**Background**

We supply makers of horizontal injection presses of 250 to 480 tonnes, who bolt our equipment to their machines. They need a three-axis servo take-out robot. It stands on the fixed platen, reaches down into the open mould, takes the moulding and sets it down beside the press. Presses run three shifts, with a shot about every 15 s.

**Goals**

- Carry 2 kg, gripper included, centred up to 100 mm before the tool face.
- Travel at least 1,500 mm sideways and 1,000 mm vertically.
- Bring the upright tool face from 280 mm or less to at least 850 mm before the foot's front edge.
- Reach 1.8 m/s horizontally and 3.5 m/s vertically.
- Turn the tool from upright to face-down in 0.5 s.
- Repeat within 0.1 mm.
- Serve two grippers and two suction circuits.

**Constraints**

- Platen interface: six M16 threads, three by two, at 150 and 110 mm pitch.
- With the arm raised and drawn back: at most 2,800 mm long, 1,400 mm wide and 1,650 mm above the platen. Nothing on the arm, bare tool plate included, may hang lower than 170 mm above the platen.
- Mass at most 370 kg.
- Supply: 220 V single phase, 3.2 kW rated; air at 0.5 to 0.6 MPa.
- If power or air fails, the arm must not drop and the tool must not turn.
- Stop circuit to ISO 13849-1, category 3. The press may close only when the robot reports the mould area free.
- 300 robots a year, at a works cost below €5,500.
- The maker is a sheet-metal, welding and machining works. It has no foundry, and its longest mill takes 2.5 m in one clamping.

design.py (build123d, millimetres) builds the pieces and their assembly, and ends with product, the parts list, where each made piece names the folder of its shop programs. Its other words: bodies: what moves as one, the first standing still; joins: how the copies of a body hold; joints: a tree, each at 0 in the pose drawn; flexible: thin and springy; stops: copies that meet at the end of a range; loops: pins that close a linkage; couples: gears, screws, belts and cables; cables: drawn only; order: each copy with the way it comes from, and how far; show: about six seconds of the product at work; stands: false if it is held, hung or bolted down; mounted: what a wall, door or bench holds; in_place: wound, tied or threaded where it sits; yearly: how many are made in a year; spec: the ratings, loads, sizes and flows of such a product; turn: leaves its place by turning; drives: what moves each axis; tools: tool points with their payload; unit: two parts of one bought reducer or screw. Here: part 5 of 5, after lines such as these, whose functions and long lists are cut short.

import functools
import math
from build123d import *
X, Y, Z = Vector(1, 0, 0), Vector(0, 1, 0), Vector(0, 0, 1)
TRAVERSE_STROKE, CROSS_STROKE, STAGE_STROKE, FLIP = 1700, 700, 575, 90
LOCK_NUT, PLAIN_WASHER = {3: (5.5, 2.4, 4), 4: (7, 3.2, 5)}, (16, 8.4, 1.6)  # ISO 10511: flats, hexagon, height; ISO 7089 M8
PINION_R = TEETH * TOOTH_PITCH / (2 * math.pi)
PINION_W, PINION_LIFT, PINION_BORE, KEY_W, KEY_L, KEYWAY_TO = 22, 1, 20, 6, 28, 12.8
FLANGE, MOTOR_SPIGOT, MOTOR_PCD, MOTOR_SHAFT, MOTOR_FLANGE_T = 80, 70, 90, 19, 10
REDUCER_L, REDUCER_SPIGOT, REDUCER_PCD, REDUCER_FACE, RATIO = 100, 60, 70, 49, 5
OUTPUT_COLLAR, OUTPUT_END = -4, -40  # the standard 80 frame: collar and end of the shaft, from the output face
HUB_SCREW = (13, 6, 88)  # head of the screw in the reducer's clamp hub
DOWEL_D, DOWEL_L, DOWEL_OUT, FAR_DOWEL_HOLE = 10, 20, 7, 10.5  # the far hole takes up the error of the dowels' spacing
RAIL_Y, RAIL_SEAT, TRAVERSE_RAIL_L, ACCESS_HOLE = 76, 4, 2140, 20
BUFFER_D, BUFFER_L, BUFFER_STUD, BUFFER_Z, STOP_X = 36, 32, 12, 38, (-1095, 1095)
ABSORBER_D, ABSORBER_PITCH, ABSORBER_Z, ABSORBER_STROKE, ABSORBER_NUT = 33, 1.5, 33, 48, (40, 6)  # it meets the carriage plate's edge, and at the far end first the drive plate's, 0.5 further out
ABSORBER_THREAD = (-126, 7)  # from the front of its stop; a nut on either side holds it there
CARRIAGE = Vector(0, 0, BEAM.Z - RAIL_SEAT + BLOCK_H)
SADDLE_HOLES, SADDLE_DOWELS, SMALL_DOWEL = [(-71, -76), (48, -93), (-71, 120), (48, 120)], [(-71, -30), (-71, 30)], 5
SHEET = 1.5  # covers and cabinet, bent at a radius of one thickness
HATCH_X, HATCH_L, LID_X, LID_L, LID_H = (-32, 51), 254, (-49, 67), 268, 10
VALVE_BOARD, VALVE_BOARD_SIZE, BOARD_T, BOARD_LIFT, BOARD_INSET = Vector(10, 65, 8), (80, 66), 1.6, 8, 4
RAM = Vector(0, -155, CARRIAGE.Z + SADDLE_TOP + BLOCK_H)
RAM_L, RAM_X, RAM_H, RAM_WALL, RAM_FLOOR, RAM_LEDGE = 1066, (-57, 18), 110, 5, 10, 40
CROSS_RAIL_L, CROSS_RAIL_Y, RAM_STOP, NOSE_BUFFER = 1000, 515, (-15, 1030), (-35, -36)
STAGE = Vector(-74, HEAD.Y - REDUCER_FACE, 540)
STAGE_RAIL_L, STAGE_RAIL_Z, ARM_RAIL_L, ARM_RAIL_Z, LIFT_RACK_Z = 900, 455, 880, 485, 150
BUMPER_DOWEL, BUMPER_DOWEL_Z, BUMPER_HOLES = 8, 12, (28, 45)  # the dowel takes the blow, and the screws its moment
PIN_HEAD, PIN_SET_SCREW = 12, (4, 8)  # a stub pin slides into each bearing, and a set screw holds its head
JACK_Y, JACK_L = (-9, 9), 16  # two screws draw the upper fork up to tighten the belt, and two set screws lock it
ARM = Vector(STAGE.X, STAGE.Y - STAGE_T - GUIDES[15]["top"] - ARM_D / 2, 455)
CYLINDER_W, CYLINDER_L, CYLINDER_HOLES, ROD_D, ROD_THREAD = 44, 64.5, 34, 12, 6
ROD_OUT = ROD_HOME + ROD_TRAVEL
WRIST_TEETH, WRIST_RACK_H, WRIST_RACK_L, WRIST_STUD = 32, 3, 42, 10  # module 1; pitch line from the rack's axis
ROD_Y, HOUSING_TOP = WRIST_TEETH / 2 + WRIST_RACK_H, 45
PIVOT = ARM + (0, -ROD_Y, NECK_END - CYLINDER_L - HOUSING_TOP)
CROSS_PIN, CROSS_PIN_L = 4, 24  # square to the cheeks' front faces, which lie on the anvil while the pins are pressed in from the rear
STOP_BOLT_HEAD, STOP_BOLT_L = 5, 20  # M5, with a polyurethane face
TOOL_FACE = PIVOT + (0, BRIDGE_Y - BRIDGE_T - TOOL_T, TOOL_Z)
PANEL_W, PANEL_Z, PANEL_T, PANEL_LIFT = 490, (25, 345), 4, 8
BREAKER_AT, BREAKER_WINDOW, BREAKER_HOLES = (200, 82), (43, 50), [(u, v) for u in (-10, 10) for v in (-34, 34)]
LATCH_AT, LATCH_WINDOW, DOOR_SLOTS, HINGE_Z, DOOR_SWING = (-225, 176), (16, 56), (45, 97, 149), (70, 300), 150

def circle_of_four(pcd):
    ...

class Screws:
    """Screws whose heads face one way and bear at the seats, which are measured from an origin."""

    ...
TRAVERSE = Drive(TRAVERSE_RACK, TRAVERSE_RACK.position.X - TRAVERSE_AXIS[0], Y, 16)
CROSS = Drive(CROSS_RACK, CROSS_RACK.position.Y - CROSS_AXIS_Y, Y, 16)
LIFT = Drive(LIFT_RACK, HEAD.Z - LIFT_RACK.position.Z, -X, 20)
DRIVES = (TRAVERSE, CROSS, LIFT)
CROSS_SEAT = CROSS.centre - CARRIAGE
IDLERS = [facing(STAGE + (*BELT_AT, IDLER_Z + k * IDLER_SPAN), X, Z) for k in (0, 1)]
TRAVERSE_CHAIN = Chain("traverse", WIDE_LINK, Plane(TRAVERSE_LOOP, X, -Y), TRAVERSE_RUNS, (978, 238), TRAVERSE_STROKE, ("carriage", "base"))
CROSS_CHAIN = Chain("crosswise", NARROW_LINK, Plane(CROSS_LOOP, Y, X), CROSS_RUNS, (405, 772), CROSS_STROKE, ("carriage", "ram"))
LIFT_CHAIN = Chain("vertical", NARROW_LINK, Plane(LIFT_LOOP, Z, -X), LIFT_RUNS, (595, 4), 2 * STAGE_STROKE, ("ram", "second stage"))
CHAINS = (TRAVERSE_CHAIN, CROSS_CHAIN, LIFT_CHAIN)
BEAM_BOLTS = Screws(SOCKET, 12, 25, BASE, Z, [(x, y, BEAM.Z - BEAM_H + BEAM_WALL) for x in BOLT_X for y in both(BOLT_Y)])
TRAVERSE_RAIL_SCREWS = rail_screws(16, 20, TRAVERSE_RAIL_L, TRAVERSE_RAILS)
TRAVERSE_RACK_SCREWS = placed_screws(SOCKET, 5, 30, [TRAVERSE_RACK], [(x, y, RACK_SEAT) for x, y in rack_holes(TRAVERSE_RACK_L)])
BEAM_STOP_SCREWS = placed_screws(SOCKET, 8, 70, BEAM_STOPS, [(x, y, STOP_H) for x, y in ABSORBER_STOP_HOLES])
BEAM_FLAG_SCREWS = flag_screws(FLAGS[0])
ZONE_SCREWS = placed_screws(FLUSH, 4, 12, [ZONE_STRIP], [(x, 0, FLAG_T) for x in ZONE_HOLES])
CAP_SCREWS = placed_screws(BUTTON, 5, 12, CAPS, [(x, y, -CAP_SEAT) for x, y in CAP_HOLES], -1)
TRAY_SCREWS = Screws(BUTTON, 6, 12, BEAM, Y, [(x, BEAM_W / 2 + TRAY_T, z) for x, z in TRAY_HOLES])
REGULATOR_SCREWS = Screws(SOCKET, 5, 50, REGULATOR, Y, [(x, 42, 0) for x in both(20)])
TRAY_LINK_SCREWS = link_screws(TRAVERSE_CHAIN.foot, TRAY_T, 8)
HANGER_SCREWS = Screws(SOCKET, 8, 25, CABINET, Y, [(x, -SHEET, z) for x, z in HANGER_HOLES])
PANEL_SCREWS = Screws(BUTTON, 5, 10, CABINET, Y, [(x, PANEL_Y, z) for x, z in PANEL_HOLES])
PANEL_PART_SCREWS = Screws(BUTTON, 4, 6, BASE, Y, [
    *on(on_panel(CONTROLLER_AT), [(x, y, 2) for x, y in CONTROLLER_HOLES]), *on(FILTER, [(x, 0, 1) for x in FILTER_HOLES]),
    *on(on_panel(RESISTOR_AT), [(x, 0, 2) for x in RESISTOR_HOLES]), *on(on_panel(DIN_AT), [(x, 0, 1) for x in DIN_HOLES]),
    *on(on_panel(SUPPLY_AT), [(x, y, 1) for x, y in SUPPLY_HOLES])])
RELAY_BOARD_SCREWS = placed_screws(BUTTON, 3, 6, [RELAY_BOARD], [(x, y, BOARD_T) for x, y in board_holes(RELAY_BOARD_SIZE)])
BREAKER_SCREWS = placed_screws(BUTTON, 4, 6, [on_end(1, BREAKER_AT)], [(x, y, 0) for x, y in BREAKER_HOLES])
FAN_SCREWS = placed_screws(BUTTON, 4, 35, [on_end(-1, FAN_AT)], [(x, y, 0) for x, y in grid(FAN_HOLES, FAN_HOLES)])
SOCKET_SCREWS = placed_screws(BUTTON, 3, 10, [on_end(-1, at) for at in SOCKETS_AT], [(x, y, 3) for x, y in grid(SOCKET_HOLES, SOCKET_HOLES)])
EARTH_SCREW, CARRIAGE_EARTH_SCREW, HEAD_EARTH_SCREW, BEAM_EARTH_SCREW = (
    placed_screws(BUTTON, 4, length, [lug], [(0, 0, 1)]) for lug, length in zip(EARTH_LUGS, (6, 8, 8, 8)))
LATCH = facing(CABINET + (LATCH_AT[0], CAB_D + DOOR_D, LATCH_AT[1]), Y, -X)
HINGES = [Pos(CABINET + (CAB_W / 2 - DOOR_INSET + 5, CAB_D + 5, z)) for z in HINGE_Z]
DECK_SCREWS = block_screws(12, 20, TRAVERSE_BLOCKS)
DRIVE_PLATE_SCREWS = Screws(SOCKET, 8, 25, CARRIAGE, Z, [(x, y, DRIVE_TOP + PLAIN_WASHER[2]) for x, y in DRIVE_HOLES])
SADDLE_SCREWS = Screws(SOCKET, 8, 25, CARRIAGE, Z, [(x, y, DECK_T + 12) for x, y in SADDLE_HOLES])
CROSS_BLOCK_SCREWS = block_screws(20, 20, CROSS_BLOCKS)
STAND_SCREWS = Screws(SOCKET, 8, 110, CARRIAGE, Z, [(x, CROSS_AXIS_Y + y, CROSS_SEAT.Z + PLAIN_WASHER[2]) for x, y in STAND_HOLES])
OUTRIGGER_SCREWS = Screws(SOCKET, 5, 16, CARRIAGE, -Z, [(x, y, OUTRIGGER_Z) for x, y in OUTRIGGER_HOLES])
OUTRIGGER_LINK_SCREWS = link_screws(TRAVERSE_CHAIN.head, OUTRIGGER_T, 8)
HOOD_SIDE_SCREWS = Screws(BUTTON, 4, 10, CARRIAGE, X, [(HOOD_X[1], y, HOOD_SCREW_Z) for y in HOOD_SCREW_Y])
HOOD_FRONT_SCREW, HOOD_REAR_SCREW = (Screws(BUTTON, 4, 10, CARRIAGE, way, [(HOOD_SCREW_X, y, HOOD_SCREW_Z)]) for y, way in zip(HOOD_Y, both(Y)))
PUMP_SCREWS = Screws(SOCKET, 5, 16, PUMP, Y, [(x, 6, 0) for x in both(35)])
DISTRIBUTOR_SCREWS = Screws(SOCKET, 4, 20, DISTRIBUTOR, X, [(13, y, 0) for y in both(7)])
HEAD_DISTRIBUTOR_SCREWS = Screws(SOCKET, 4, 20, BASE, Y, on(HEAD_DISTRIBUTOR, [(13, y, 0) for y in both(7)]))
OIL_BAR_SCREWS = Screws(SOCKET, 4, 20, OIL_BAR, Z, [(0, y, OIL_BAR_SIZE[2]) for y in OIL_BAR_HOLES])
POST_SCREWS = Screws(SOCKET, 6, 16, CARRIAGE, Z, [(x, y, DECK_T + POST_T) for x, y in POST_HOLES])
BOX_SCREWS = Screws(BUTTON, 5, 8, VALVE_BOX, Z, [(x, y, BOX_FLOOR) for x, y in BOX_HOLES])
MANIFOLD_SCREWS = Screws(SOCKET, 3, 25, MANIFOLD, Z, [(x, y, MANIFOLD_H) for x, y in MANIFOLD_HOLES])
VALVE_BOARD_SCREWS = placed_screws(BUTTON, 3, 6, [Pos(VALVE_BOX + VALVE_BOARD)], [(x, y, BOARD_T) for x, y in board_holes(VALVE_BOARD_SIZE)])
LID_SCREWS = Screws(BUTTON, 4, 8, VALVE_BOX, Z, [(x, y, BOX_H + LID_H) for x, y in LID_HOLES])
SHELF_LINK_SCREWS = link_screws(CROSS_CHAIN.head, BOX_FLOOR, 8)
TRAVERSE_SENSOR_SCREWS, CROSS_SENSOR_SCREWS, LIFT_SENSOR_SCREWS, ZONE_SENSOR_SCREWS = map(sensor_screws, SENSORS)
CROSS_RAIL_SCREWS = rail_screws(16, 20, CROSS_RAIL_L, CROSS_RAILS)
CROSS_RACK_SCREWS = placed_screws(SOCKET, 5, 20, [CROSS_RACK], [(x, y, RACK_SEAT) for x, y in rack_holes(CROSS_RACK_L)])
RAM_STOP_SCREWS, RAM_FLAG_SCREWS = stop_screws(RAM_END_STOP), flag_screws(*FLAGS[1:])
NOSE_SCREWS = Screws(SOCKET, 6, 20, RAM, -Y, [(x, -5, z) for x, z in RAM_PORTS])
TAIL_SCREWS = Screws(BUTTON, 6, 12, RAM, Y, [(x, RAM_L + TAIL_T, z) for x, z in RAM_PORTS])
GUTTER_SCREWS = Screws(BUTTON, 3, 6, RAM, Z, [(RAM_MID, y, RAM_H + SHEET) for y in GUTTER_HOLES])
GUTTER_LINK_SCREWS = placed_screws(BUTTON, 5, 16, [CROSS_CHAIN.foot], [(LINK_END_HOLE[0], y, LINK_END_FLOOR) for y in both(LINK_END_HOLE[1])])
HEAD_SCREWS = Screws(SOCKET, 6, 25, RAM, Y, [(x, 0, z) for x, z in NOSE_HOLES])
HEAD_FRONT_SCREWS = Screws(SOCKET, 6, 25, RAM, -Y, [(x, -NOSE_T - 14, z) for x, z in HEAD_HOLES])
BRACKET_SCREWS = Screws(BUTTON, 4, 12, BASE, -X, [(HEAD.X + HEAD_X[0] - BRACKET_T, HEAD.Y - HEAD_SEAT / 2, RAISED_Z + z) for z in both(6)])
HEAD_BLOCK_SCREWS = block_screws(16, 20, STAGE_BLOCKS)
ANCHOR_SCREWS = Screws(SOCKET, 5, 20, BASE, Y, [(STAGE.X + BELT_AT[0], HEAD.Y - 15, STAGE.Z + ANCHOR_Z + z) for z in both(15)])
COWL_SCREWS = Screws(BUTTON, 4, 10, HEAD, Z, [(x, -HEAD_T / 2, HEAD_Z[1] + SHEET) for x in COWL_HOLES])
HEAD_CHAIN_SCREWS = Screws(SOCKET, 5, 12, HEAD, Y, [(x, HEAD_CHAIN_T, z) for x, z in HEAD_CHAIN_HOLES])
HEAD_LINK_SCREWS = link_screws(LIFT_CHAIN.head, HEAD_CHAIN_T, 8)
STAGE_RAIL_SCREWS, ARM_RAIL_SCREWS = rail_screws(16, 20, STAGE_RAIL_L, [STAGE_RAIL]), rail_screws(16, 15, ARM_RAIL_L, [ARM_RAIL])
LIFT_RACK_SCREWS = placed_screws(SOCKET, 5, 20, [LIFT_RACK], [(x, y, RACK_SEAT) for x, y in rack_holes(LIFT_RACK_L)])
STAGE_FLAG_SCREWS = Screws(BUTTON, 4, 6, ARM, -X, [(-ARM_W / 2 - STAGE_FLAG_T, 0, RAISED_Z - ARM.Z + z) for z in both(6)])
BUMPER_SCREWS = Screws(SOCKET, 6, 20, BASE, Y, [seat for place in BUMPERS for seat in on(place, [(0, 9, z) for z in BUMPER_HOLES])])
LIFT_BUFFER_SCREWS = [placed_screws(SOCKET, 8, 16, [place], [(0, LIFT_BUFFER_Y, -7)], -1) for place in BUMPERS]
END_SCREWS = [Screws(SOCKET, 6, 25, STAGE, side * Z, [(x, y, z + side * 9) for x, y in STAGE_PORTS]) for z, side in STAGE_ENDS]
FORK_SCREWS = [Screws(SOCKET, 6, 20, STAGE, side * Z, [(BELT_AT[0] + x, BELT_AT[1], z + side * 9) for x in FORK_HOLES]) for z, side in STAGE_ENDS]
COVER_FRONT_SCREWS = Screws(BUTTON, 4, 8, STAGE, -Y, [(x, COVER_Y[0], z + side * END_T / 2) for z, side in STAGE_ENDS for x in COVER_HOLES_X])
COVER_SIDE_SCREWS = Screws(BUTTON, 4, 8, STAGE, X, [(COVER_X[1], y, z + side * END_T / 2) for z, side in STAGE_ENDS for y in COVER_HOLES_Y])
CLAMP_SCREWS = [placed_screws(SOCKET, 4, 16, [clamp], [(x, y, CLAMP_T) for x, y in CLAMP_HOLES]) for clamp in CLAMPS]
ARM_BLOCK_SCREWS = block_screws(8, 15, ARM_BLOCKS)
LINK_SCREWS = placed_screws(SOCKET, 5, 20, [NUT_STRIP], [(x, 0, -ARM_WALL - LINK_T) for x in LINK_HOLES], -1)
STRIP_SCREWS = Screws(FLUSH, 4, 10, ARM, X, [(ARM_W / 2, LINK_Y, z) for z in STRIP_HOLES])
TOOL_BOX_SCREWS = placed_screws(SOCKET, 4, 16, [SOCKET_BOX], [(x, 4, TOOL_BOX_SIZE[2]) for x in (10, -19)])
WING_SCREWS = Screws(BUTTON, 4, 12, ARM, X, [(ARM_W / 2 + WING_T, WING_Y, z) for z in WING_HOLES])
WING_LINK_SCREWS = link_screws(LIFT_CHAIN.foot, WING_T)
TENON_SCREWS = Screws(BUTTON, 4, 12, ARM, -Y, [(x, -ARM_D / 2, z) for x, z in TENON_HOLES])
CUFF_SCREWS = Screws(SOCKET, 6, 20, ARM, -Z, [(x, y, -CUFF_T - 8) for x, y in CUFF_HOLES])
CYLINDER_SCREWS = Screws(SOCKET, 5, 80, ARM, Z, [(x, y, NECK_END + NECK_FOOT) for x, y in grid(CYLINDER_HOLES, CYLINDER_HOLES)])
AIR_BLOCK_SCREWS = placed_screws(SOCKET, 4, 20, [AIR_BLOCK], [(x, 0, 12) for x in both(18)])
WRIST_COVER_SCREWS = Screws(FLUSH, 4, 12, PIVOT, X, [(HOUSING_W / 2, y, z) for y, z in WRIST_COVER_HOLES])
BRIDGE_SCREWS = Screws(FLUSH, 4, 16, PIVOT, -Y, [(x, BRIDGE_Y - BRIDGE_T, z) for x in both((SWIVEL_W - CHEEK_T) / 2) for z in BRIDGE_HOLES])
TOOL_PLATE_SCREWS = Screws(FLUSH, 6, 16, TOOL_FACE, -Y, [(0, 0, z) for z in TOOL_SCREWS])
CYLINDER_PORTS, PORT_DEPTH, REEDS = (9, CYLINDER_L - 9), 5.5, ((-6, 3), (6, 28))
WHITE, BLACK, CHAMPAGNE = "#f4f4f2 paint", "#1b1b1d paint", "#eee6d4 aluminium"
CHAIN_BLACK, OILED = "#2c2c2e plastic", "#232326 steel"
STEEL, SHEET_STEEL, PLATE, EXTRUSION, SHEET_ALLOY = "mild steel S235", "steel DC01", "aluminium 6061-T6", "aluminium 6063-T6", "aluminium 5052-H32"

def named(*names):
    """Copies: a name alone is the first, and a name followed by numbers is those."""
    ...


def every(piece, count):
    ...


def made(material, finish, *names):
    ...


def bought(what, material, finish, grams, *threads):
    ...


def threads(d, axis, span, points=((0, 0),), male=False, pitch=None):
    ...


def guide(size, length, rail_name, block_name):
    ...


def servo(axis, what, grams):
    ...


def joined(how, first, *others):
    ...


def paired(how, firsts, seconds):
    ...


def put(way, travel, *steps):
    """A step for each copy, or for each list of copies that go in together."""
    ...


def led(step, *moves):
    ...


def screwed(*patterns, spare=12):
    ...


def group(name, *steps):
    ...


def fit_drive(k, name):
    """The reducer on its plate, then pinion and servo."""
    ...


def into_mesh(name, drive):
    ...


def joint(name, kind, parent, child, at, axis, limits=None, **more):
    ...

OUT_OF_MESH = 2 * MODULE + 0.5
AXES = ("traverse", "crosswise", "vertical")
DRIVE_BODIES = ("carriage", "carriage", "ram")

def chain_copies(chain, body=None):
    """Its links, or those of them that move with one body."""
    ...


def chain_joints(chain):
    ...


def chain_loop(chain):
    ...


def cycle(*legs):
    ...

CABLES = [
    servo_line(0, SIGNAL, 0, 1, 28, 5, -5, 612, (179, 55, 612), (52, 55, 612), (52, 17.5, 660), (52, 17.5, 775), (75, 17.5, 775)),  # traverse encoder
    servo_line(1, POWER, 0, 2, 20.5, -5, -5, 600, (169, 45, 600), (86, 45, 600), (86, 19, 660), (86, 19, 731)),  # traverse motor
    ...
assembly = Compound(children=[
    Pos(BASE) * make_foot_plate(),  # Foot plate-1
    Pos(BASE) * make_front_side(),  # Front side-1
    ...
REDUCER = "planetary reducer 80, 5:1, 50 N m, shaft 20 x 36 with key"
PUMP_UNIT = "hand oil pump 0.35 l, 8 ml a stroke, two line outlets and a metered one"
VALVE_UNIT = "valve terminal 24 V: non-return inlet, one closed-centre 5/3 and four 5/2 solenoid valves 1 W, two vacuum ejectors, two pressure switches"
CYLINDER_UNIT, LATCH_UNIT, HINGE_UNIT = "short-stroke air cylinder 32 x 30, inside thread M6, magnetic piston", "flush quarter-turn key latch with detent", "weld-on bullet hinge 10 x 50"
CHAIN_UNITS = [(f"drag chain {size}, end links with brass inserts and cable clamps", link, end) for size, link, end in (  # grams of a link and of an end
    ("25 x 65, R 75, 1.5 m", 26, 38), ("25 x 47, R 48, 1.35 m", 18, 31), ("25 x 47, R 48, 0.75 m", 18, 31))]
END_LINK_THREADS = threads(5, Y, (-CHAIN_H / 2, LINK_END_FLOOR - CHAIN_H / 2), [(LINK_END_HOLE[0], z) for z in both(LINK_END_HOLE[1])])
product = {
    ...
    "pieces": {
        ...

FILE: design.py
        **made(SHEET_STEEL, WHITE, "Chain tray", "Cabinet shell", "Breaker end", "Fan end", "Cabinet door", "Carriage hood",
               "Valve box tray", "Valve box shell", "Valve box lid", "Ram gutter", "Head cowl"),
        **made("galvanised steel DX51D", "zinc steel", "Mounting panel"),
        **made(STEEL, "zinc steel", "Sensor flag", "Zone strip", "Stage flag", "Switch bracket", "Nut strip"),
        **made(STEEL, OILED, "Rack riser"),
        **made("steel C45", OILED, "Traverse rack", "Crosswise rack", "Vertical rack"),
        **made("steel C45", "blackened steel", "Pinion washer", "Buffer bracket", "Idler pin"),
        **made("phosphor bronze", "bronze", "Rack bush"),
        **made("case-hardening steel 16MnCr5", "blackened steel", "Wrist rack", "Wrist shaft"),
        **made("alloy steel 42CrMo4", "blackened steel", "Pinion"),
        **made("ABS", "#f4f4f2 plastic", "End cap"),
        **made(EXTRUSION, WHITE, "Ram", "First stage", "Second stage"),
        **made(SHEET_ALLOY, WHITE, "Arm cover", "Chain wing"),
        **made(PLATE, "aluminium", "End stop", "Absorber stop", "Carriage plate", "Drive plate", "Saddle", "Reducer stand", "Reducer plate", "Nose plate", "Head plate",
               "Belt anchor", "Belt clamp", "Belt link", "Stage foot", "Idler fork", "Idler", "Arm cuff"),
        **made(PLATE, "#1b1b1d aluminium", "Stage cap"),
        **made(PLATE, CHAMPAGNE, "Wrist neck", "Wrist housing", "Wrist cover", "Wrist cheek", "Wrist bridge"),
        **made(PLATE, "#3a3634 aluminium", "Tool plate"),
        **made("FR4", "green", "Relay board", "Valve board"),
        **{patterns[0].piece: {"bought": f"{standard} M{d}x{length}", "finish": "blackened steel"} for (standard, d, length), patterns in Screws.kinds.items()},
        **guide(20, TRAVERSE_RAIL_L, "Traverse rail", "Traverse block"),
        **guide(20, CROSS_RAIL_L, "Crosswise rail", "Crosswise block"),
        **guide(20, STAGE_RAIL_L, "Stage rail", "Stage block"),
        **guide(15, ARM_RAIL_L, "Arm rail", "Arm block"),
        **servo("Traverse", "AC servo motor 80, 220 V 1000 W 3.2 N m 3000 rpm, 17-bit encoder", 2600),
        **servo("Crosswise", "AC servo motor 80, 220 V 750 W 2.4 N m 3000 rpm, 17-bit encoder", 2000),
        **servo("Vertical", "AC servo motor 80, 220 V 750 W 2.4 N m 3000 rpm, 17-bit encoder, 24 V holding brake 3.2 N m", 2700),
        "Reducer case": bought(REDUCER, PLATE, "aluminium", 1400, threads(6, Z, (0, 13), circle_of_four(REDUCER_PCD)),
                               threads(6, Z, (REDUCER_L, REDUCER_L - 14), circle_of_four(MOTOR_PCD))),
        "Reducer input": bought(REDUCER, "steel C45", "steel", 260, threads(5, Y, (-0.75, -13), [HUB_SCREW[::2]])),
        "Reducer output": bought(REDUCER, "steel C45", "steel", 680, threads(6, Z, (OUTPUT_END, OUTPUT_END + 16))),
        "Key": bought(f"parallel key DIN 6885 A {KEY_W} x {KEY_W} x {KEY_L}", "steel C45", "steel", 7),
        "Beam dowel": {"bought": f"ISO2338 {DOWEL_D}x{DOWEL_L}"},
        "Saddle dowel": {"bought": f"ISO2338 {SMALL_DOWEL}x{DOWEL_L}"},
        "Nose dowel": {"bought": f"ISO2338 {SMALL_DOWEL}x{DOWEL_L}"},
        "Jack screw": {"bought": f"ISO4026 M6x{JACK_L}", "finish": "blackened steel"},
        "Washer M8": {"bought": "ISO7089 M8"},
        **{f"Lock nut M{d}": {"bought": f"ISO10511 M{d}"} for d in LOCK_NUT},
        "Earth stud": bought("weld stud M4 x 10, ISO 13918 PT, steel 4.8, copper plated", STEEL, "copper plated steel", 0.9, threads(4, Z, (2, 10), male=True)),
        "Flag spacer": bought("spacer 4.3 x 8 x 2", STEEL, "zinc steel", 0.55),
        "Bracket dowel": {"bought": f"ISO2338 {BUMPER_DOWEL}x{DOWEL_L}"},
        "Pin set screw": {"bought": "ISO4026 M{}x{}".format(*PIN_SET_SCREW), "finish": "blackened steel"},
        "Stop nut": {"bought": "ISO4035 M5"},
        "Stop bolt": bought(f"stop bolt M5 x {STOP_BOLT_L} with polyurethane face", STEEL, "zinc steel", 4, threads(5, Z, (0, -STOP_BOLT_L), male=True)),
        "Grease nipple": bought("grease nipple DIN 71412 A M6", STEEL, "zinc steel", 2.4, threads(6, Z, (0, -5), male=True)),
        "Cross pin": {"bought": f"ISO2338 {CROSS_PIN}x{CROSS_PIN_L}"},
        "Idler bearing inner": {"bought": "BEARING 608"},
        "Idler bearing outer": {"bought": "BEARING 608"},
        "Wrist bearing inner": {"bought": "BEARING 6902"},
        "Wrist bearing outer": {"bought": "BEARING 6902"},
        "Hanger spacer": bought("spacer 8.4 x 16 x 10", STEEL, "zinc steel", 11),
        "Outrigger spacer": bought("spacer 5.3 x 10 x 5", STEEL, "zinc steel", 2),
        "Panel standoff": {"bought": f"STANDOFF M5x{PANEL_LIFT}"},
        "Board standoff": {"bought": f"STANDOFF M3x{BOARD_LIFT}"},
        "Lid standoff": {"bought": f"STANDOFF M4x{LID_H}"},
        "Buffer": bought("polyurethane buffer 36 x 32 with stud M8", "TPU", "#d9731a plastic", 48, threads(8, Z, (0, -BUFFER_STUD), male=True)),
        "Shock absorber": bought(f"hydraulic shock absorber M33 x 1.5, threaded up to its front, stroke {ABSORBER_STROKE}, 300 J a stroke, adjustable", "steel C45", "blackened steel", 500,
                                 threads(ABSORBER_D, Z, ABSORBER_THREAD, male=True, pitch=ABSORBER_PITCH)),
        "Absorber nut": bought("lock nut M33 x 1.5", STEEL, "zinc steel", 19, threads(ABSORBER_D, Z, (0, ABSORBER_NUT[1]), pitch=ABSORBER_PITCH)),
        "Arm buffer": bought("polyurethane buffer 28 x 55 with inside thread M8", "TPU", "#d9731a plastic", 46, threads(8, Z, (0, BUFFER_STUD))),
        "Doubling belt": {**bought("timing belt round-tooth 5 mm, 20 wide, steel cord, open, 1830 long", "TPU", "black rubber", 130), "flexible": True},
        **{f"{axis.title()} {part}": bought(unit, "PA6-GF30", CHAIN_BLACK, grams) for axis, (unit, grams, _) in zip(AXES, CHAIN_UNITS) for part in ("outer link", "inner link")},
        **{f"{axis.title()} chain {end}": bought(unit, "PA6-GF30", CHAIN_BLACK, grams, END_LINK_THREADS) for axis, (unit, _, grams) in zip(AXES, CHAIN_UNITS) for end in ("head", "foot")},
        **{f"{axis.title()} cable clamp": bought(unit, "rubber EPDM", "black rubber", 6) for axis, (unit, _, _) in zip(AXES, CHAIN_UNITS)},
        "Crosswise chain foot": bought(CHAIN_UNITS[1][0], "PA6-GF30", CHAIN_BLACK, CHAIN_UNITS[1][2]),
        "Proximity switch": bought("inductive proximity switch 24 V NPN, 18 square, flush, front face, 5 mm, plug M8", "PBT-GF30", "#d8c818 plastic", 20),
        "Arm proximity switch": bought("inductive proximity switch 24 V NPN, 18 square, non-flush, front face, range 8 mm, plug M8", "PBT-GF30", "#d8c818 plastic", 20),
        "Reed switch": bought("clip-in reed switch for a cylinder's slot, 24 V, two-wire, 0.3 m lead with plug M8", "PA6", "black plastic", 1),
        "Filter regulator": bought("filter regulator G3/8 with gauge, 10 bar", "aluminium A380", "#e6e4dc paint", 450),
        "Valve manifold": bought(VALVE_UNIT, PLATE, "aluminium", 330),
        "Flip valve": bought(VALVE_UNIT, PLATE, "#d8d8d4 paint", 95),
        "Pressure switch": bought(VALVE_UNIT, "PBT-GF30", "#5a5c5e plastic", 5),
        "Socket box": bought("four-way sensor box M8 with moulded drag-chain cable, 4 m", "PBT-GF30", "black plastic", 24),
        "Solenoid valve": bought(VALVE_UNIT, PLATE, "#d8d8d4 paint", 75),
        "Vacuum ejector": bought(VALVE_UNIT, PLATE, "#2f5fa8 paint", 55),
        "Vacuum switch": bought("digital vacuum switch 24 V NPN, panel mount 31 x 31", "PBT-GF30", "#5a5c5e plastic", 45),
        "Amber button": bought("lit push button 22, amber, 24 V", "PC", "#f5a413 plastic", 32, threads(22, Z, (0, -12), male=True, pitch=1)),
        "Button nut": bought("panel nut M22 x 1", "PA6", "black plastic", 2, threads(22, Z, (0, 5), pitch=1)),
        "Gripper throttle": bought("panel throttle valve, tube 4", "brass C360", "nickel", 10, threads(7, Z, (0, -8), male=True, pitch=0.75)),
        "Throttle nut": bought("panel nut M7 x 0.75", "brass C360", "nickel", 1.4, threads(7, Z, (0, 3), pitch=0.75)),
        "Wrist cylinder": bought(CYLINDER_UNIT, PLATE, CHAMPAGNE, 230, threads(9.73, Y, (-CYLINDER_W / 2, PORT_DEPTH - CYLINDER_W / 2), [(0, z) for z in CYLINDER_PORTS], pitch=0.907)),
        "Cylinder rod": bought(CYLINDER_UNIT, "steel C45", "chrome", 70, threads(ROD_THREAD, Z, (CYLINDER_L + ROD_OUT, CYLINDER_L + ROD_OUT - WRIST_STUD - 2))),
        "Throttle elbow": bought("one-way throttle elbow G1/8, tube 4", "PBT-GF30", "#e6e4dc plastic", 12, threads(9.73, Z, (0, -5), male=True, pitch=0.907)),
        "Tool air block": bought("four-way push-in tube block, two tubes 4 and two 6", PLATE, CHAMPAGNE, 24),
        "Oil pump body": bought(PUMP_UNIT, "aluminium A380", "aluminium", 520),
        "Oil pump reservoir": bought(PUMP_UNIT, "PC", "#4a2a1e plastic", 110),
        "Oil pump lid": bought(PUMP_UNIT, "aluminium A380", "aluminium", 120),
        "Oil pump handle": bought(PUMP_UNIT, "aluminium A380", BLACK, 230),
        "Oil distributor": bought("oil distributor, four ports with metering plugs, fittings for tube 3, or tube 4 from the pump", "brass C360", "brass", 110),
        "Oil bar": bought("oil distributor bar, inlet for tube 4, through port and seven metered outlets for tube 3", PLATE, "aluminium", 55),
        "Drive controller": bought("integrated controller with three servo drives, 220 V 2500 W, NPN inputs and outputs", PLATE, "#3c4046 paint", 6500),
        "Power supply": bought("enclosed power supply 220 V to 24 V 6.5 A 150 W, fused, with mounting straps", PLATE, "aluminium", 550),
        "Mains filter": bought("mains filter 250 V 20 A", SHEET_STEEL, "nickel", 280),
        "Braking resistor": bought("braking resistor 50 ohm 100 W, aluminium clad", PLATE, "aluminium", 230),
        "Mounting rail": bought("top-hat rail 35 x 7.5", SHEET_STEEL, "zinc steel", 68),
        "Contactor": bought("contactor 25 A with mirror contact, coil 24 V DC with suppressor", "PA6", "#c8c8c4 plastic", 380),
        "Safety relay": bought("two-channel safety relay 24 V, category 3, cross-short test, monitored reset, instant and 0.3 s delayed contacts", "PA6", "#e8c81a plastic", 220),
        "Terminal row": bought("eight rail terminals 4 mm2, 32 A", "PA6", "#9a9a96 plastic", 80),
        "Earth lug": bought("ring terminal M4, 2.5 mm2", "copper", "tin", 2),
        "Main breaker": bought("two-pole circuit breaker 250 V 20 A, panel mount", "PA6", "#e2ded2 plastic", 260, threads(4, Z, (-SHEET, -9), BREAKER_HOLES)),
        "Cabinet fan": bought("fan 120 x 25, 24 V 4 W", "PBT-GF30", "black plastic", 160),
        "Round socket": bought("16-pin round flange socket 28, keyed", "zinc", "nickel", 55),
        "Press socket": bought("24-pin round flange socket 28, two keys", "zinc", "nickel", 58),
        "Cable gland": bought("cable gland M20 x 1.5", "PA6", "black plastic", 10, threads(20, Z, (0, -9), male=True, pitch=1.5)),
        "Gland nut": bought("lock nut M20 x 1.5", "PA6", "black plastic", 2, threads(20, Z, (0, 5), pitch=1.5)),
        "Grommet": bought("slit ten-cable grommet with strain relief, hole 44", "rubber EPDM", "black rubber", 17),
        "Box grommet": bought("oval rubber grommet 18 x 52, wall 3", "rubber EPDM", "black rubber", 1.7),
        "Arm grommet": bought("rubber grommet 16 x 18", "rubber EPDM", "black rubber", 1),
        "Door latch": bought(LATCH_UNIT, "PA6-GF30", "black plastic", 25),
        "Latch tongue": bought(LATCH_UNIT, STEEL, "zinc steel", 15),
        "Hinge pin half": bought(HINGE_UNIT, STEEL, WHITE, 19),
        "Hinge socket half": bought(HINGE_UNIT, STEEL, WHITE, 11),
    },
    "bodies": {
        "base": [],
        "door": named("Cabinet door", "Hinge socket half-1,2", "Door latch", "Earth stud-2", "Earth lug-6", "Lock nut M4-6"),
        "tongue": named("Latch tongue"),
        "carriage": named("Traverse block-1,2,3,4", "Carriage plate", "Drive plate", "Saddle", "Saddle dowel-1,2", "Crosswise block-1,2,3,4", "Reducer stand",
                          "Reducer plate", "Carriage hood", "Chain outrigger", "Outrigger spacer-1,2", "Valve post", "Traverse servo", "Crosswise servo",
                          "Reducer case-1,2", "Oil pump body", "Oil pump reservoir", "Oil pump lid", "Oil pump handle", "Oil distributor", "Oil bar", "Valve box tray",
                          "Valve box shell", "Valve box lid", every("Lid standoff", 4), "Valve board", "Board standoff-5,6,7,8", "Valve manifold",
                          "Flip valve", every("Solenoid valve", 4), "Vacuum ejector-1,2", "Pressure switch-1,2", "Vacuum switch", "Amber button", "Button nut", "Gripper throttle",
                          "Throttle nut", "Earth lug-2", CARRIAGE_EARTH_SCREW, "Proximity switch-1,2,3", every("Washer M8", 8), "Box grommet",
                          "Traverse chain head", "Crosswise chain head", "Traverse cable clamp-1", "Crosswise cable clamp-1",
                          chain_copies(TRAVERSE_CHAIN, "carriage"), chain_copies(CROSS_CHAIN, "carriage"),
                          DECK_SCREWS, DRIVE_PLATE_SCREWS, SADDLE_SCREWS, CROSS_BLOCK_SCREWS, STAND_SCREWS, OUTRIGGER_SCREWS, OUTRIGGER_LINK_SCREWS,
                          HOOD_SIDE_SCREWS, HOOD_FRONT_SCREW, HOOD_REAR_SCREW, PUMP_SCREWS, DISTRIBUTOR_SCREWS, POST_SCREWS, BOX_SCREWS, MANIFOLD_SCREWS,
                          VALVE_BOARD_SCREWS, LID_SCREWS, SHELF_LINK_SCREWS, TRAVERSE_SENSOR_SCREWS, CROSS_SENSOR_SCREWS, ZONE_SENSOR_SCREWS, OIL_BAR_SCREWS,
                          TRAVERSE.reducer_screws, TRAVERSE.motor_screws, CROSS.reducer_screws, CROSS.motor_screws),
        "ram": named("Ram", "Crosswise rail-1,2", "Crosswise rack", "End stop", "Buffer-1,2", "Sensor flag-2,3", "Nose plate", "Tail plate", "Ram gutter", "Head plate",
                     "Head cowl", "Head chain plate", "Belt anchor", "Belt clamp-1", "Stage block-1,2", "Vertical servo", "Reducer case-3", "Arm proximity switch",
                     every("Nose dowel", 4), "Earth lug-3", "Switch bracket", "Oil distributor-2", HEAD_EARTH_SCREW, BRACKET_SCREWS, HEAD_DISTRIBUTOR_SCREWS, HEAD_FRONT_SCREWS,
                     "Crosswise chain foot", "Vertical chain head", "Crosswise cable clamp-2", "Vertical cable clamp-1",
                     chain_copies(CROSS_CHAIN, "ram"), chain_copies(LIFT_CHAIN, "ram"),
                     CROSS_RAIL_SCREWS, CROSS_RACK_SCREWS, RAM_STOP_SCREWS, RAM_FLAG_SCREWS, NOSE_SCREWS, TAIL_SCREWS, GUTTER_SCREWS, GUTTER_LINK_SCREWS,
                     HEAD_SCREWS, HEAD_BLOCK_SCREWS, ANCHOR_SCREWS, COWL_SCREWS, HEAD_CHAIN_SCREWS, HEAD_LINK_SCREWS, CLAMP_SCREWS[0], LIFT_SENSOR_SCREWS,
                     LIFT.reducer_screws, LIFT.motor_screws),
        "first stage": named("First stage", "Stage rail", "Arm rail", "Vertical rack", "Stage foot", "Stage cap", "Buffer bracket-1,2", "Bracket dowel-1,2", "Arm buffer-1,2",
                             "Idler fork-1,2", "Jack screw-1,2", every("Idler pin", 4), every("Pin set screw", 4), every("Idler bearing inner", 4), "Doubling belt", "Arm cover",
                             STAGE_RAIL_SCREWS, ARM_RAIL_SCREWS, LIFT_RACK_SCREWS, BUMPER_SCREWS, LIFT_BUFFER_SCREWS, END_SCREWS, FORK_SCREWS, COVER_FRONT_SCREWS,
                             COVER_SIDE_SCREWS),
        "lower idler": named("Idler-1", "Idler bearing outer-1,2"),
        "upper idler": named("Idler-2", "Idler bearing outer-3,4"),
        "second stage": named("Second stage", "Arm block-1,2", "Belt link", "Nut strip", "Arm grommet-1,2", "Belt clamp-2", "Chain wing", "Vertical chain foot", "Arm cuff", "Wrist neck",
                              "Vertical cable clamp-2", chain_copies(LIFT_CHAIN, "second stage"),
                              "Tool air block", "Wrist cylinder", "Throttle elbow-1,2", "Reed switch-1,2", "Wrist housing", "Wrist bearing outer-1,2",
                              "Wrist cover", "Rack bush", "Grease nipple", "Stop bolt-1,2", "Stop nut-1,2", "Stage flag", "Socket box",
                              WRIST_COVER_SCREWS, STAGE_FLAG_SCREWS, STRIP_SCREWS, TOOL_BOX_SCREWS,
                              ARM_BLOCK_SCREWS, LINK_SCREWS, CLAMP_SCREWS[1], WING_SCREWS, WING_LINK_SCREWS, TENON_SCREWS, CUFF_SCREWS, CYLINDER_SCREWS, AIR_BLOCK_SCREWS),
        "piston": named("Cylinder rod", "Wrist rack"),
        "swivel": named("Wrist shaft", "Wrist bearing inner-1,2", "Wrist cheek-1,2", "Cross pin-1,2", "Wrist bridge", "Tool plate", BRIDGE_SCREWS, TOOL_PLATE_SCREWS),
        **{f"{axis} pinion": named(f"Reducer output-{n}", f"Key-{n}", f"Pinion-{n}", f"Pinion washer-{n}", drive.pinion_screw) for n, (axis, drive) in enumerate(zip(AXES, DRIVES), 1)},
        **{f"{axis} rotor": named(f"{axis.title()} rotor", f"Reducer input-{n}", drive.hub_screw) for n, (axis, drive) in enumerate(zip(AXES, DRIVES), 1)},
        **{chain.body(k): chain_copies(chain, chain.body(k)) for chain in CHAINS for k in chain.hinges[:-1]},
    },
    "joins": [
        # Pedestal and hinges are MIG welded, cabinet and valve box TIG stitched, the studs welded by capacitor discharge; standoffs are clinched
        *(pair for side in ("Front side", "Rear side") for pair in joined("weld", side, "Foot plate", "Belly plate", "Back plate", "Pedestal web", "Pedestal rib", "Top plate")),
        *joined("weld", "Pedestal web", "Foot plate", "Top plate"),
        *(pair for end in ("Breaker end", "Fan end") for pair in joined("weld", end, "Cabinet shell", "Cabinet hanger")),
        *joined("weld", "Breaker end", "Hinge pin half-1,2"), *joined("weld", "Cabinet door", "Hinge socket half-1,2"),
        *joined("weld", "Valve box tray", "Valve box shell"), *paired("weld", "Earth stud-1,2", ("Cabinet shell", "Cabinet door")),
        *joined("press", "Top plate", "Beam dowel-1,2"), *joined("press", "Carriage plate", "Saddle dowel-1,2"),
        *joined("press", "Nose plate", every("Nose dowel", 4)),
        *joined("press", "Cabinet shell", every("Panel standoff", 4)), *joined("press", "Mounting panel", "Board standoff-1,2,3,4"),
        *joined("press", "Valve box tray", "Board standoff-5,6,7,8"), *joined("press", "Valve box shell", every("Lid standoff", 4)),
        *paired("press", every("Idler bearing outer", 4), "Idler-1,1,2,2"), *paired("press", "Bracket dowel-1,2", "Buffer bracket-1,2"),
        *joined("press", "Wrist housing", "Rack bush"), *joined("press", "Wrist shaft", "Wrist bearing inner-1,2", "Cross pin-1,2"),
        *paired("clamp", "Reducer input-1,2,3", [f"{axis.title()} rotor" for axis in AXES]),
        *joined("snap", "Mounting rail", "Contactor-1,2", "Safety relay", "Terminal row"), *joined("snap", "Cabinet door", "Door latch"),
        *joined("snap", "Valve box shell", "Vacuum switch"), *joined("snap", "Breaker end", "Grommet"),
        *joined("snap", "Second stage", "Arm grommet-1,2"), *joined("snap", "Valve box tray", "Box grommet"),
        *joined("clamp", "Wrist cylinder", "Reed switch-1,2"),
    ],

    "joints": [
        joint("traverse", "slide", "base", "carriage", CARRIAGE, X, (0, TRAVERSE_STROKE)),
        joint("crosswise", "slide", "carriage", "ram", RAM, -Y, (0, CROSS_STROKE)),
        joint("vertical", "slide", "ram", "first stage", STAGE, -Z, (0, STAGE_STROKE)),
        joint("telescope", "slide", "first stage", "second stage", ARM, -Z, (0, STAGE_STROKE)),
        joint("wrist", "hinge", "second stage", "swivel", PIVOT, X, (0, FLIP)),
        joint("piston", "slide", "second stage", "piston", PIVOT + (0, ROD_Y, 0), Z, (0, round(math.radians(FLIP) * WRIST_TEETH / 2, 2))),
        *(joint(name, "hinge", "first stage", name, place.position, X) for name, place in zip(("lower idler", "upper idler"), IDLERS)),
        *(joint(f"{axis} {part}", "hinge", parent, f"{axis} {part}", drive.centre, drive.axis)
          for axis, parent, drive in zip(AXES, DRIVE_BODIES, DRIVES) for part in ("pinion", "rotor")),
        joint("latch", "hinge", "door", "tongue", LATCH.position, Y, (0, 90), holds_by=["Latch tongue-1", "Door latch-1"]),
        joint("door", "hinge", "base", "door", HINGES[0].position, -Z, (0, DOOR_SWING), after={"latch": 90}, lifts_off=True),
        *(hinge for chain in CHAINS for hinge in chain_joints(chain)),
    ],
    "stops": [{"joint": "wrist", "at": 0, "between": ["Wrist bridge-1", "Stop bolt-1"]}, {"joint": "wrist", "at": FLIP, "between": ["Wrist cheek-1", "Stop bolt-2"]}],
    "loops": [chain_loop(chain) for chain in CHAINS],
    "couples": [
        *({"follows": f"{axis} pinion", "drive": axis, "ratio": round(side * math.degrees(1 / PINION_R), 4), "between": [f"Pinion-{n}", f"{axis.title()} rack-1"]}
          for n, (axis, side) in enumerate(zip(AXES, (1, 1, -1)), 1)),
        *({"follows": f"{axis} rotor", "drive": f"{axis} pinion", "ratio": RATIO, "between": [f"Reducer input-{n}", f"Reducer output-{n}"], "unit": True}
          for n, axis in enumerate(AXES, 1)),
        # The head holds the belt's rear run, and its front run pulls the second stage; the idlers only roll along
        {"follows": "lower idler", "drive": "vertical", "between": ["Idler-1", "Belt anchor-1"], "belt": "Doubling belt-1"},
        {"follows": "upper idler", "drive": "lower idler", "between": ["Idler-2", "Idler-1"], "belt": "Doubling belt-1"},
        {"follows": "telescope", "drive": "lower idler", "between": ["Belt link-1", "Idler-1"], "belt": "Doubling belt-1"},
        {"follows": "piston", "drive": "wrist", "ratio": round(math.radians(WRIST_TEETH / 2), 5), "between": ["Wrist rack-1", "Wrist shaft-1"]},
    ],
    "drives": [  # motor torque x 5 x 0.95 on the pinion's 31.8 mm; the cylinder's rod side and full side at 6 bar on 16 mm, less a tenth for friction
        {"joint": "traverse", "by": ["Traverse servo-1", "Traverse rotor-1"], "rated": 475, "peak": 1400, "speed": 2000},
        {"joint": "crosswise", "by": ["Crosswise servo-1", "Crosswise rotor-1"], "rated": 355, "peak": 1050, "speed": 2000},
        {"joint": "vertical", "by": ["Vertical servo-1", "Vertical rotor-1"], "rated": 355, "peak": 1050, "speed": 2000, "brake": True},
        {"joint": "wrist", "by": ["Wrist cylinder-1", "Cylinder rod-1"], "rated": 6, "peak": 6.9, "speed": 225},
    ],
    "tools": [{"on": "Tool plate-1", "at": list(TOOL_FACE), "payload_kg": 2}],
    # Supply rails
    #   220 V single phase, 3.2 kVA: gland, terminals, 20 A breaker, filter; through two 25 A contactors in series to the drives, and direct to the 24 V unit.
    #   24 V, 6.5 A: relay board (fuse 5 A), and from it the controller's logic, safety relay, fan, pendant and the valve board's switches and grip valves.
    #   SAFE, 24 V, 0.2 A, through the safety relay's instant contact: both coils of the flip valve, and the relays of the press's two permits.
    #   HOLD, 24 V, 1 A, through its delayed contact: both contactors and the brake. The drives have those 0.3 s to stop under power.
    #   Earth: from the terminal row a wire of 2.5 mm2 each to panel, cabinet, door, beam, carriage and head, besides the motor cables' own.
    #   Air, 6 bar: filter regulator, 8 mm hose, non-return inlet of the valve terminal. Without power the flip valve shuts both sides of the wrist's cylinder.
    #   Valves 2 and 3 work single-acting grippers (tube 4); 4 and 5 feed the ejectors (tube 6 to the tool). Ports without a tube are plugged.
    #   Oil: from the pump to the ten ball blocks of size 20 and onto the three racks; the two arm blocks and the wrist have grease nipples.
    # Drivers and inputs, all NPN; every device has a plug of its own
    #   Traverse, crosswise and vertical servo (5.5, 4.2 and 4.2 A, three times that at peak): drives 1 to 3, 4 x 0.75 mm2; an encoder cable each.
    #   Brake, 0.5 A: relay K1, quenched at 34 V; through the controller's cable and two more cores in the vertical servo's cable.
    #   Stop, two channels: pendant's button (16-pin socket), press's button and press's guard gate (24-pin socket) in series to the safety relay. It closes again
    #   only on the pendant's reset button, in series with the contactors' mirror contacts. Two more contacts of the pendant's button stop the press.
    #   Mould area free: force-guided relays K2 (the controller's permit) in series with K3 (second stage up) or K4 (carriage clear of the press);
    #   the controller reads all three back. Ejector permit: K5. From the press: mould open and shut, ejector forward and back, automatic.
    #   Six valve coils, 45 mA each, and the button's lamp: the valve board's transistors. Its inputs, through the 24-core cable: four proximity switches,
    #   two vacuum switches, air pressure, the button, and from the socket box on the arm two reed switches and the two grippers' switches.
    #   Fan, 0.17 A: relay board. Braking resistor: the drives' chopper.
    "cables": CABLES,
    "order": [
        *put(Z, 40, "Foot plate", "Pedestal web"), *put(-Y, 40, "Front side"), *put(Y, 200, "Pedestal rib", "Belly plate", "Back plate"),
        *put(Y, 40, "Rear side"), *put(Z, 40, "Top plate", "Beam dowel-1,2", "Traverse beam"), *screwed(BEAM_BOLTS, spare=100),
        *put(Z, 30, "Traverse rail-1,2"), *screwed(TRAVERSE_RAIL_SCREWS), *put(-X, 480, "Traverse block-2,4", "Traverse block-1,3"),
        *put(Z, 70, "Absorber stop-1,2"), *screwed(BEAM_STOP_SCREWS),
        *put(-X, 130, "Shock absorber-1", "Absorber nut-1"), *put(X, 70, "Absorber nut-2"),
        *put(X, 130, "Shock absorber-2", "Absorber nut-3"), *put(-X, 70, "Absorber nut-4"),
        *put(Z, 30, "Rack riser", "Traverse rack"), *screwed(TRAVERSE_RACK_SCREWS),
        *put(Z, 70, every("Flag spacer", 7), "Sensor flag-1", "Zone strip"), *screwed(BEAM_FLAG_SCREWS, ZONE_SCREWS),
        *put(Y, 20, "Earth lug-4"), *screwed(BEAM_EARTH_SCREW),
        *put(Z, 40, "Carriage plate"), *screwed(DECK_SCREWS), *put(Z, 30, "Saddle dowel-1,2"),
        *put(-X, 30, "Proximity switch-1", "Proximity switch-3"), *screwed(TRAVERSE_SENSOR_SCREWS, ZONE_SENSOR_SCREWS),
        *group("traverse drive", put(Z, 20, "Drive plate", "Earth lug-2"), screwed(CARRIAGE_EARTH_SCREW), fit_drive(0, "Traverse")),
        *into_mesh("@traverse drive", TRAVERSE), *put(Z, 20, "Washer M8-1,2,3,4"), *screwed(DRIVE_PLATE_SCREWS),
        *put(-Z, 20, "Outrigger spacer-1,2", "Chain outrigger"), *screwed(OUTRIGGER_SCREWS),
        *group("ram", put(Z, 20, "Ram"), put(-Z, 30, "Crosswise rail-1,2", "Sensor flag-2,3"), screwed(CROSS_RAIL_SCREWS, RAM_FLAG_SCREWS),
               put(Y, RAM_L, "Crosswise block-1,3", "Crosswise block-2,4"),
               group("saddle", put(Z, 20, "Saddle", "Oil bar"), screwed(OIL_BAR_SCREWS)),
               put(-Z, 30, "@saddle"), screwed(CROSS_BLOCK_SCREWS), put(X, 40, "Crosswise rack"), screwed(CROSS_RACK_SCREWS),
               put(-Z, 30, "End stop"), screwed(RAM_STOP_SCREWS), put(-Y, 20, "Buffer-1", "Proximity switch-2"), screwed(CROSS_SENSOR_SCREWS),
               group("nose", put(Y, 20, "Nose plate", "Nose dowel-1,2", "Buffer-2"), put(-Y, 20, "Nose dowel-3,4")), put(-Y, 45, "@nose"), screwed(NOSE_SCREWS),
               put(Y, 20, "Tail plate"), screwed(TAIL_SCREWS), put(Z, 30, "Ram gutter"), screwed(GUTTER_SCREWS)),
        *put(Z, 300, "@ram"), *screwed(SADDLE_SCREWS),
        *(step for n, a, b in ((1, 1, 2), (2, 3, 4)) for step in
          group(f"idler {n}", put(X, 20, f"Idler-{n}"), put(-X, 15, [f"Idler bearing inner-{a}", f"Idler bearing outer-{a}"]),
                put(X, 15, [f"Idler bearing inner-{b}", f"Idler bearing outer-{b}"]), put(Z * (2 * n - 3), 60, f"Idler fork-{n}"),
                put(-X, 25, f"Idler pin-{a}"), put(X, 25, f"Idler pin-{b}"), put(Y * (3 - 2 * n), 15, f"Pin set screw-{a},{b}"))),
        *group("head", put(Y, 20, "Head plate", "Earth lug-3"), screwed(HEAD_EARTH_SCREW), fit_drive(2, "Vertical")),
        *group("wrist", put(Z, 20, "Wrist housing"), put(Z, 60, "Rack bush"), put(Y, 15, "Grease nipple"),
               *(group(f"stop {n}", put(Z, 20, f"Stop bolt-{n}"), put(-way, 25, f"Stop nut-{n}")) + put(way, 25, f"@stop {n}") for n, way in ((1, -Y), (2, -Z))),
               group("cylinder", put(Z, 20, ["Wrist cylinder", "Cylinder rod"]), put(-X, 10, "Reed switch-1,2"), put(-Z, 20, "Wrist rack"), put(Y, 15, "Throttle elbow-1,2")),
               put(Z, 80, "@cylinder", "Wrist neck"), screwed(CYLINDER_SCREWS, spare=80),
               group("wrist shaft", put(X, 20, "Wrist shaft"), put(-X, 25, ["Wrist bearing inner-1", "Wrist bearing outer-1"]),
                     put(X, 25, ["Wrist bearing inner-2", "Wrist bearing outer-2"])),
               put(X, 55, "@wrist shaft"), put(X, 25, "Wrist cover"), screwed(WRIST_COVER_SCREWS), put(-X, 25, "Wrist cheek-1"), put(X, 25, "Wrist cheek-2"),
               put(Y, 60, "Cross pin-1,2"), put(-Y, 20, "Wrist bridge"), screwed(BRIDGE_SCREWS), put(-Y, 20, "Tool plate"), screwed(TOOL_PLATE_SCREWS),
               put(Y, 30, "Tool air block"), screwed(AIR_BLOCK_SCREWS)),
        *(step for n in (1, 2) for step in group(f"bracket {n}", put(Y, 20, f"Buffer bracket-{n}"), put(-Y, 15, f"Bracket dowel-{n}"))),
        *group("tube", put(Z, 20, "Second stage"), put(Z, 160, "Nut strip"), screwed(STRIP_SCREWS), put(-X, 20, "Arm grommet-1,2", "Stage flag"),
               screwed(STAGE_FLAG_SCREWS), put(Y, 20, "Socket box"), screwed(TOOL_BOX_SCREWS)),
        *group("arm", put(Z, 20, "First stage"), put(Y, 30, "Stage rail", "Vertical rack"), screwed(STAGE_RAIL_SCREWS, LIFT_RACK_SCREWS),
               put(-Y, 30, "Arm rail"), screwed(ARM_RAIL_SCREWS), put(-Z, 330, "Stage block-2", "Stage block-1"), put(Z, 230, "Arm block-1", "Arm block-2"),
               put(-Y, 40, "@tube"), screwed(ARM_BLOCK_SCREWS, spare=30), put(-Z, 30, "Stage foot"), put(Z, 30, "Stage cap"), screwed(*END_SCREWS),
               put(X, 60, "@idler 1", "@idler 2"), screwed(*FORK_SCREWS),
               put(Y, 20, "@bracket 1", "@bracket 2"), screwed(BUMPER_SCREWS), [{"put": ["Doubling belt-1"], "in_place": "threaded"}],
               put(X, 80, "Belt link"), screwed(LINK_SCREWS), led("Belt clamp-2", Y * 5, X * 60), screwed(CLAMP_SCREWS[1]),
               put(Y, 40, "Belt anchor"), led("Belt clamp-1", -Y * 5, X * 60), screwed(CLAMP_SCREWS[0]), put(Z, 30, "Jack screw-1,2"),
               into_mesh("@head", LIFT), screwed(HEAD_BLOCK_SCREWS, ANCHOR_SCREWS), put(Y, 50, "Arm buffer-1,2"), screwed(*LIFT_BUFFER_SCREWS),
               put(-X, 30, "Switch bracket"), screwed(BRACKET_SCREWS), put(-X, 30, "Arm proximity switch"), screwed(LIFT_SENSOR_SCREWS),
               put(-Y, 40, "Chain wing"), screwed(WING_SCREWS), put(-Z, 60, "Arm cuff"), screwed(TENON_SCREWS), put(-Z, 30, "@wrist"), screwed(CUFF_SCREWS)),
        *put(Z, 60, "Valve post"), *screwed(POST_SCREWS),
        *group("valve box", put(Z, 20, "Valve box tray"), put(-Z, 20, "Board standoff-5,6,7,8"),
               group("box shell", put(Z, 20, "Valve box shell"), put(-Z, 170, every("Lid standoff", 4))), put(Z, 180, "@box shell"),
               put(Z, 180, ["Valve manifold", "Flip valve", every("Solenoid valve", 4), "Vacuum ejector-1,2", "Pressure switch-1,2"]), screwed(MANIFOLD_SCREWS),
               put(Z, 180, "Valve board"), screwed(VALVE_BOARD_SCREWS),
               put(X, 60, "Gripper throttle"), led("Throttle nut", -X * 25, Z * 90), put(X, 60, "Vacuum switch", "Amber button"), led("Button nut", -X * 50, Z * 60)),
        *put(Z, 60, "@valve box"), *screwed(BOX_SCREWS), *put(Z, 180, "Box grommet"),
        {"put": named(chain_copies(CROSS_CHAIN), "Crosswise chain head", "Crosswise chain foot", "Crosswise cable clamp-1,2"), "in_place": "threaded"},
        *screwed(GUTTER_LINK_SCREWS, spare=45), *screwed(SHELF_LINK_SCREWS),
        *put(-Y, 320, "@arm"), *screwed(HEAD_SCREWS, HEAD_FRONT_SCREWS),
        *put(Y, 20, "Head chain plate", "Oil distributor-2"), *screwed(HEAD_CHAIN_SCREWS, HEAD_DISTRIBUTOR_SCREWS),
        *put(Z, 100, "Reducer stand"), *group("crosswise drive", put(Z, 20, "Reducer plate"), fit_drive(1, "Crosswise")),
        *led("@crosswise drive", CROSS.away * OUT_OF_MESH, Z * 60, X * 200), *put(Z, 20, "Washer M8-5,6,7,8"), *screwed(STAND_SCREWS),
        *group("panel", put(Y, 20, "Mounting panel"), put(-Y, 20, "Board standoff-1,2,3,4"),
               put(Y, 40, "Drive controller", "Power supply", "Mains filter", "Braking resistor", "Mounting rail", "Relay board", "Earth lug"),
               screwed(PANEL_PART_SCREWS, RELAY_BOARD_SCREWS, EARTH_SCREW), put(Y, 40, "Contactor-1,2", "Safety relay", "Terminal row")),
        *group("cabinet", put(Y, 20, "Cabinet shell"), put(-Y, 20, every("Panel standoff", 4)), put(Z, 20, "Earth stud-1"),
               put(X, 70, "Breaker end"), put(-X, 70, "Fan end"),
               put(-Y, 20, "Cabinet hanger"), put(Y, 20, "Hinge pin half-1,2"), put(Y, 260, "@panel"), screwed(PANEL_SCREWS),
               led("Main breaker", -X * 45, Y * 100), screwed(BREAKER_SCREWS),
               put(X, 20, "Grommet"), put(-X, 30, "Press socket", "Round socket", "Cable gland"), screwed(SOCKET_SCREWS), led("Gland nut", X * 35, Y * 220),
               led(every("Lock nut M3", 8), X * 25, Y * 220), led("Cabinet fan", X * 20, Y * 200), screwed(FAN_SCREWS), led(every("Lock nut M4", 4), X * 10, Y * 200),
               led("Earth lug-5", Z * 25, Y * 200), led("Lock nut M4-5", Z * 25, Y * 200)),
        *put(Y, 30, every("Hanger spacer", 4)), *put(Y, 60, "@cabinet"), *screwed(HANGER_SCREWS),
        *put(Y, 60, "Filter regulator", "Chain tray"), *screwed(REGULATOR_SCREWS, TRAY_SCREWS),
        {"put": named(chain_copies(TRAVERSE_CHAIN), "Traverse chain head", "Traverse chain foot", "Traverse cable clamp-1,2"), "in_place": "threaded"},
        *screwed(TRAY_LINK_SCREWS, OUTRIGGER_LINK_SCREWS),
        *put(-X, 90, [chain_copies(LIFT_CHAIN), "Vertical chain head", "Vertical chain foot", "Vertical cable clamp-1,2"]), *screwed(HEAD_LINK_SCREWS, WING_LINK_SCREWS),
        *put(Y, 60, ["Oil pump body", "Oil pump reservoir", "Oil pump lid", "Oil pump handle"]), *screwed(PUMP_SCREWS),
        *put(X, 30, "Oil distributor"), *screwed(DISTRIBUTOR_SCREWS),
        *led("Carriage hood", Z * 90, X * 200), *screwed(HOOD_SIDE_SCREWS, HOOD_FRONT_SCREW, HOOD_REAR_SCREW),
        *put(Z, 30, "Valve box lid"), *screwed(LID_SCREWS), *put(Z, 160, "Head cowl"), *screwed(COWL_SCREWS),
        *put(X, 70, "Arm cover"), *screwed(COVER_FRONT_SCREWS, COVER_SIDE_SCREWS),
        *put(-X, 80, "End cap-1"), *put(X, 80, "End cap-2"), *screwed(CAP_SCREWS),
        *group("door", put(Y, 20, "Cabinet door"), put(X, 20, "Hinge socket half-1,2"), put(-Y, 20, "Earth stud-2", "Earth lug-6", "Lock nut M4-6")),
        {**led("@door", Z * 20, Y * 60)[0], "turn": {"at": list(HINGES[0].position), "axis": list(-Z), "angle": 20}},
        {**led("Latch tongue", -Z * 15, Y * 40)[0], "turn": {"at": list(LATCH.position), "axis": list(Y), "angle": 90}}, *put(Y, 40, "Door latch"),
    ],
    "show": cycle(({"crosswise": 420}, 0.6), ({"vertical": 330}, 0.7), ({"crosswise": 300}, 0.3), ({"vertical": 0}, 0.7),
                  ({"traverse": 1440, "crosswise": 540, "wrist": FLIP}, 1.3), ({"vertical": 300}, 0.6), ({"vertical": 0}, 0.6),
                  ({"traverse": 0, "crosswise": 0, "wrist": 0}, 1.3)),
    "spec": {"size": [2514, 1272, 1482], "grams": 330000, "volts": 220, "watts": 3200,
             "mates": [["Foot plate-1", "holes 300"]]},
}
